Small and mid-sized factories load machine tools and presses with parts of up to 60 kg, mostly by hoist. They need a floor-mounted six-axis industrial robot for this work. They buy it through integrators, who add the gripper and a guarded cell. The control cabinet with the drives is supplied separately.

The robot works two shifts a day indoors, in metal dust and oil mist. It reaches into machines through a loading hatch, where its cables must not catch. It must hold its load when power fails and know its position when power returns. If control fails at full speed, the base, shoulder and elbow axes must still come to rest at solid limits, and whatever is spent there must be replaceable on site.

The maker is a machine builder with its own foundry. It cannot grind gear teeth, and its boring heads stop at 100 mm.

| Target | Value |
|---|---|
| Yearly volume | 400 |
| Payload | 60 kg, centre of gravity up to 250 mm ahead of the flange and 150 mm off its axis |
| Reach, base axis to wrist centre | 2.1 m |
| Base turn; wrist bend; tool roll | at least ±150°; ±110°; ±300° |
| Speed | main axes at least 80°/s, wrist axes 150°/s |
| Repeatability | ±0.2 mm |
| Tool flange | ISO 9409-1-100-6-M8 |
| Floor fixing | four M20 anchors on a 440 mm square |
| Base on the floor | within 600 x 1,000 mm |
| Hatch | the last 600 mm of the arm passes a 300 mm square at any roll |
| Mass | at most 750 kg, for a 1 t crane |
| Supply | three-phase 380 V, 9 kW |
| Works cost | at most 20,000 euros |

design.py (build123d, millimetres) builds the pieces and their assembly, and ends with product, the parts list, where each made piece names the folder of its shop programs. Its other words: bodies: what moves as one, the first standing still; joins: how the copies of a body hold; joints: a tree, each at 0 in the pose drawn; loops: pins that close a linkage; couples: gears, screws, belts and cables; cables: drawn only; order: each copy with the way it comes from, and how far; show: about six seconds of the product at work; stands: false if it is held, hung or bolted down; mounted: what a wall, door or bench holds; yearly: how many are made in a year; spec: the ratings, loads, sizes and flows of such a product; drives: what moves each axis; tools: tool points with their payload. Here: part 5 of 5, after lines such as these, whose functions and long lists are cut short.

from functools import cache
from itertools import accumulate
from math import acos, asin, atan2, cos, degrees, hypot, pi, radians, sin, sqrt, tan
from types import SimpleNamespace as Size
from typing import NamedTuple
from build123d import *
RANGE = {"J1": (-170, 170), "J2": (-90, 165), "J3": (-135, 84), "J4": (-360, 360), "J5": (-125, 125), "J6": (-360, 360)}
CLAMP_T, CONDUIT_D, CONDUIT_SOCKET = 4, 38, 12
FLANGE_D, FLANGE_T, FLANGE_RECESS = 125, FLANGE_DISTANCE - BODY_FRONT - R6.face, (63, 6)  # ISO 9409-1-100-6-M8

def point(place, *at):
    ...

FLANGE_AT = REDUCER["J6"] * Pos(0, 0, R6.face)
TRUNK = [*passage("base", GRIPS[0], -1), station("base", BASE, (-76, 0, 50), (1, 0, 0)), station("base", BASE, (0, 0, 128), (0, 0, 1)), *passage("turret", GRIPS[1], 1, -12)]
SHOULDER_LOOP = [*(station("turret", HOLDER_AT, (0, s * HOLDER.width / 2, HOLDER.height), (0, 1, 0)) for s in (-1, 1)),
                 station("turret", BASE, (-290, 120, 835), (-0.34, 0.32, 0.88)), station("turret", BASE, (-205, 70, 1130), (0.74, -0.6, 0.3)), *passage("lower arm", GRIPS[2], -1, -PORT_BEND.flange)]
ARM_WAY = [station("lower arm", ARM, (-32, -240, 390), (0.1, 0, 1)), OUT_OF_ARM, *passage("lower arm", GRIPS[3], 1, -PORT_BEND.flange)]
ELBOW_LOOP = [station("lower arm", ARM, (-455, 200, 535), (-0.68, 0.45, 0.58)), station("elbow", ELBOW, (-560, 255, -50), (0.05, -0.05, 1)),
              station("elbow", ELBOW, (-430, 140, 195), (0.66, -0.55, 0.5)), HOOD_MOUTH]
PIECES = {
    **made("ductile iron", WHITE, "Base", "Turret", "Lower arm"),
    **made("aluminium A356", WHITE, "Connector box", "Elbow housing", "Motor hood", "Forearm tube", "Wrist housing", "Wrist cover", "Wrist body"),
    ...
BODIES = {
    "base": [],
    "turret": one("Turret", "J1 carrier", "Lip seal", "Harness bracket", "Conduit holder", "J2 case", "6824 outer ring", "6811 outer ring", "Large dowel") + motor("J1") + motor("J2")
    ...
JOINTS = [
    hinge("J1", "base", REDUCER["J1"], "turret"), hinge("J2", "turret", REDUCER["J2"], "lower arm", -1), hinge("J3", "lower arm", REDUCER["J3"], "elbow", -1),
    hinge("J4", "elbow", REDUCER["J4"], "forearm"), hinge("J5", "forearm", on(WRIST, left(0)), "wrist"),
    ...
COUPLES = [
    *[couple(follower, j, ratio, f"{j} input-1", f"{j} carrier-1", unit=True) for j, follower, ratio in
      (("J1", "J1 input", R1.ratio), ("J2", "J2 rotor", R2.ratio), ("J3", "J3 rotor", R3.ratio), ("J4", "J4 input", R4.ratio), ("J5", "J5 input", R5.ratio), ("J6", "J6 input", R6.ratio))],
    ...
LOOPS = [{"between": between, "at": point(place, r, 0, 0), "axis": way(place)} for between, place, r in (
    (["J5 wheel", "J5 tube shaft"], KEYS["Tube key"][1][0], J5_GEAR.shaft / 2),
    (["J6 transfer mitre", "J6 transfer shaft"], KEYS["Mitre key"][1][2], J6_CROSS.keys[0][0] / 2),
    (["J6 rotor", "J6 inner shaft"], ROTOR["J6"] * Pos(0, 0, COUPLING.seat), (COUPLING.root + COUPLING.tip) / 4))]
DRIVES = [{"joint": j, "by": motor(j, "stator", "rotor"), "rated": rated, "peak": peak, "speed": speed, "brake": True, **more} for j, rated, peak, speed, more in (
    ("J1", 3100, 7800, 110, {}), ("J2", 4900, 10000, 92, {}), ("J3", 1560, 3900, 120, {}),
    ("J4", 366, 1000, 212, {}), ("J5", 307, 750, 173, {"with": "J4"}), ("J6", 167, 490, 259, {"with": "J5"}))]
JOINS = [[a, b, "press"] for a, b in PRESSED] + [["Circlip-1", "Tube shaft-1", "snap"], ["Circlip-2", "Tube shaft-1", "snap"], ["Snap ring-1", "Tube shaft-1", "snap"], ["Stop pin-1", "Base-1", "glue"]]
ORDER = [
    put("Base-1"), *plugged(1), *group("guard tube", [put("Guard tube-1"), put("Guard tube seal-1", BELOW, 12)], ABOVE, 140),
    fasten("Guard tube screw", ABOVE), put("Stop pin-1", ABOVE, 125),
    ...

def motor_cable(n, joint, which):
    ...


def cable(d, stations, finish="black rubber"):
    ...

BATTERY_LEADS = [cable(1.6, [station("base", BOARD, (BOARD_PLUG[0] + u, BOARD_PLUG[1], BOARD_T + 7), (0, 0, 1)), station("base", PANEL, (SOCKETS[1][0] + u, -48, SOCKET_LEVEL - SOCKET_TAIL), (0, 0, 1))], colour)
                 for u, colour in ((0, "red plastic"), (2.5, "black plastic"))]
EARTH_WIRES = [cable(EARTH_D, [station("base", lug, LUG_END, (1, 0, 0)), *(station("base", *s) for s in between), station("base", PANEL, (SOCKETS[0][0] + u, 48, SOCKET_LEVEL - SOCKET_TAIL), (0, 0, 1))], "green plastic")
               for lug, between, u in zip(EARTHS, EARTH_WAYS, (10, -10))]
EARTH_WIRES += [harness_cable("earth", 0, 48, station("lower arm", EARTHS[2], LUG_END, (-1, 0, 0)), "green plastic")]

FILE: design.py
# a slit corrugated conduit of polyamide sheathes each loop, from one grommet's socket to the next
CONDUITS = [cable(CONDUIT_D, stations, "black plastic") for stations in ([TRUNK[-1], *SHOULDER_LOOP[:-1]], [ARM_WAY[-1], *ELBOW_LOOP])]

SHOW = [{"move": dict(zip(RANGE, angles)), "seconds": seconds} for *angles, seconds in (
    (-35, 40, 10, 0, 40, 0, 1.3), (-35, 55, 15, 0, 20, 90, 0.7), (-35, 10, -15, 0, 95, 90, 0.8),
    (70, 10, -15, 90, 60, -90, 1.3), (70, 45, 5, 0, 40, -270, 1), (0, 0, 0, 0, 0, 0, 1.3))]

product = {
    "name": "Six-axis industrial robot, 60 kg, 2.1 m",
    "yearly": 400,
    "pieces": PIECES,
    "bodies": BODIES,
    "joins": JOINS,
    "joints": JOINTS,
    "couples": COUPLES,
    "loops": LOOPS,
    "drives": DRIVES,
    "tools": [{"on": "Tool flange-1", "at": point(FLANGE_AT, 0, 0, FLANGE_T), "payload_kg": 60}],
    # The drives, their 24 V supply and the two-channel stop circuit stand in the controller's cabinet; a stop takes the torque off all six drives and lets the brakes close.
    # Motor rail: three phases of 380 V from each axis's servo drive through Heavy connector-1; J1 and J2 21 A (42 peak) on 4 mm2, J3 10 A (24 peak) on 2.5 mm2,
    #   J4 to J6 3.5 A (11 peak) on 1 mm2; cables 1, 3, 5, 7, 9 and 11, each with its earth core.
    # Brake rail: 24 V, 4.5 A in all, from each drive's brake output, on a pair of cores in the same cables.
    # Encoder rail: 5 V, 0.2 A each, with the serial pair to each drive's encoder input through Heavy connector-2; cables 2, 4, 6, 8, 10 and 12.
    # Backup rail: 3.6 V, under 1 mA, from the battery board by cables 13 and 14 to Heavy connector-2, where it joins the encoder cables.
    # Earth: cables 15, 16 and 17, 6 mm2, go to the connector plate, the base and the lower arm; turret and elbow are earthed through their motors.
    # 18 and 19 are the conduits.
    "cables": [motor_cable(n, j, k) for n, j in enumerate(RANGE) for k in (0, 1)] + BATTERY_LEADS + EARTH_WIRES + CONDUITS,
    # The harness is threaded before its grommets are clamped and the hood goes on; the cables have no step of their own
    "order": ORDER,
    "show": SHOW,
    "stands": False,
    "mounted": ["Base-1"],
    "spec": {"grams": 560000, "volts": 380, "watts": 9000, "mates": [["Tool flange-1", "PCD 100"]]},
}
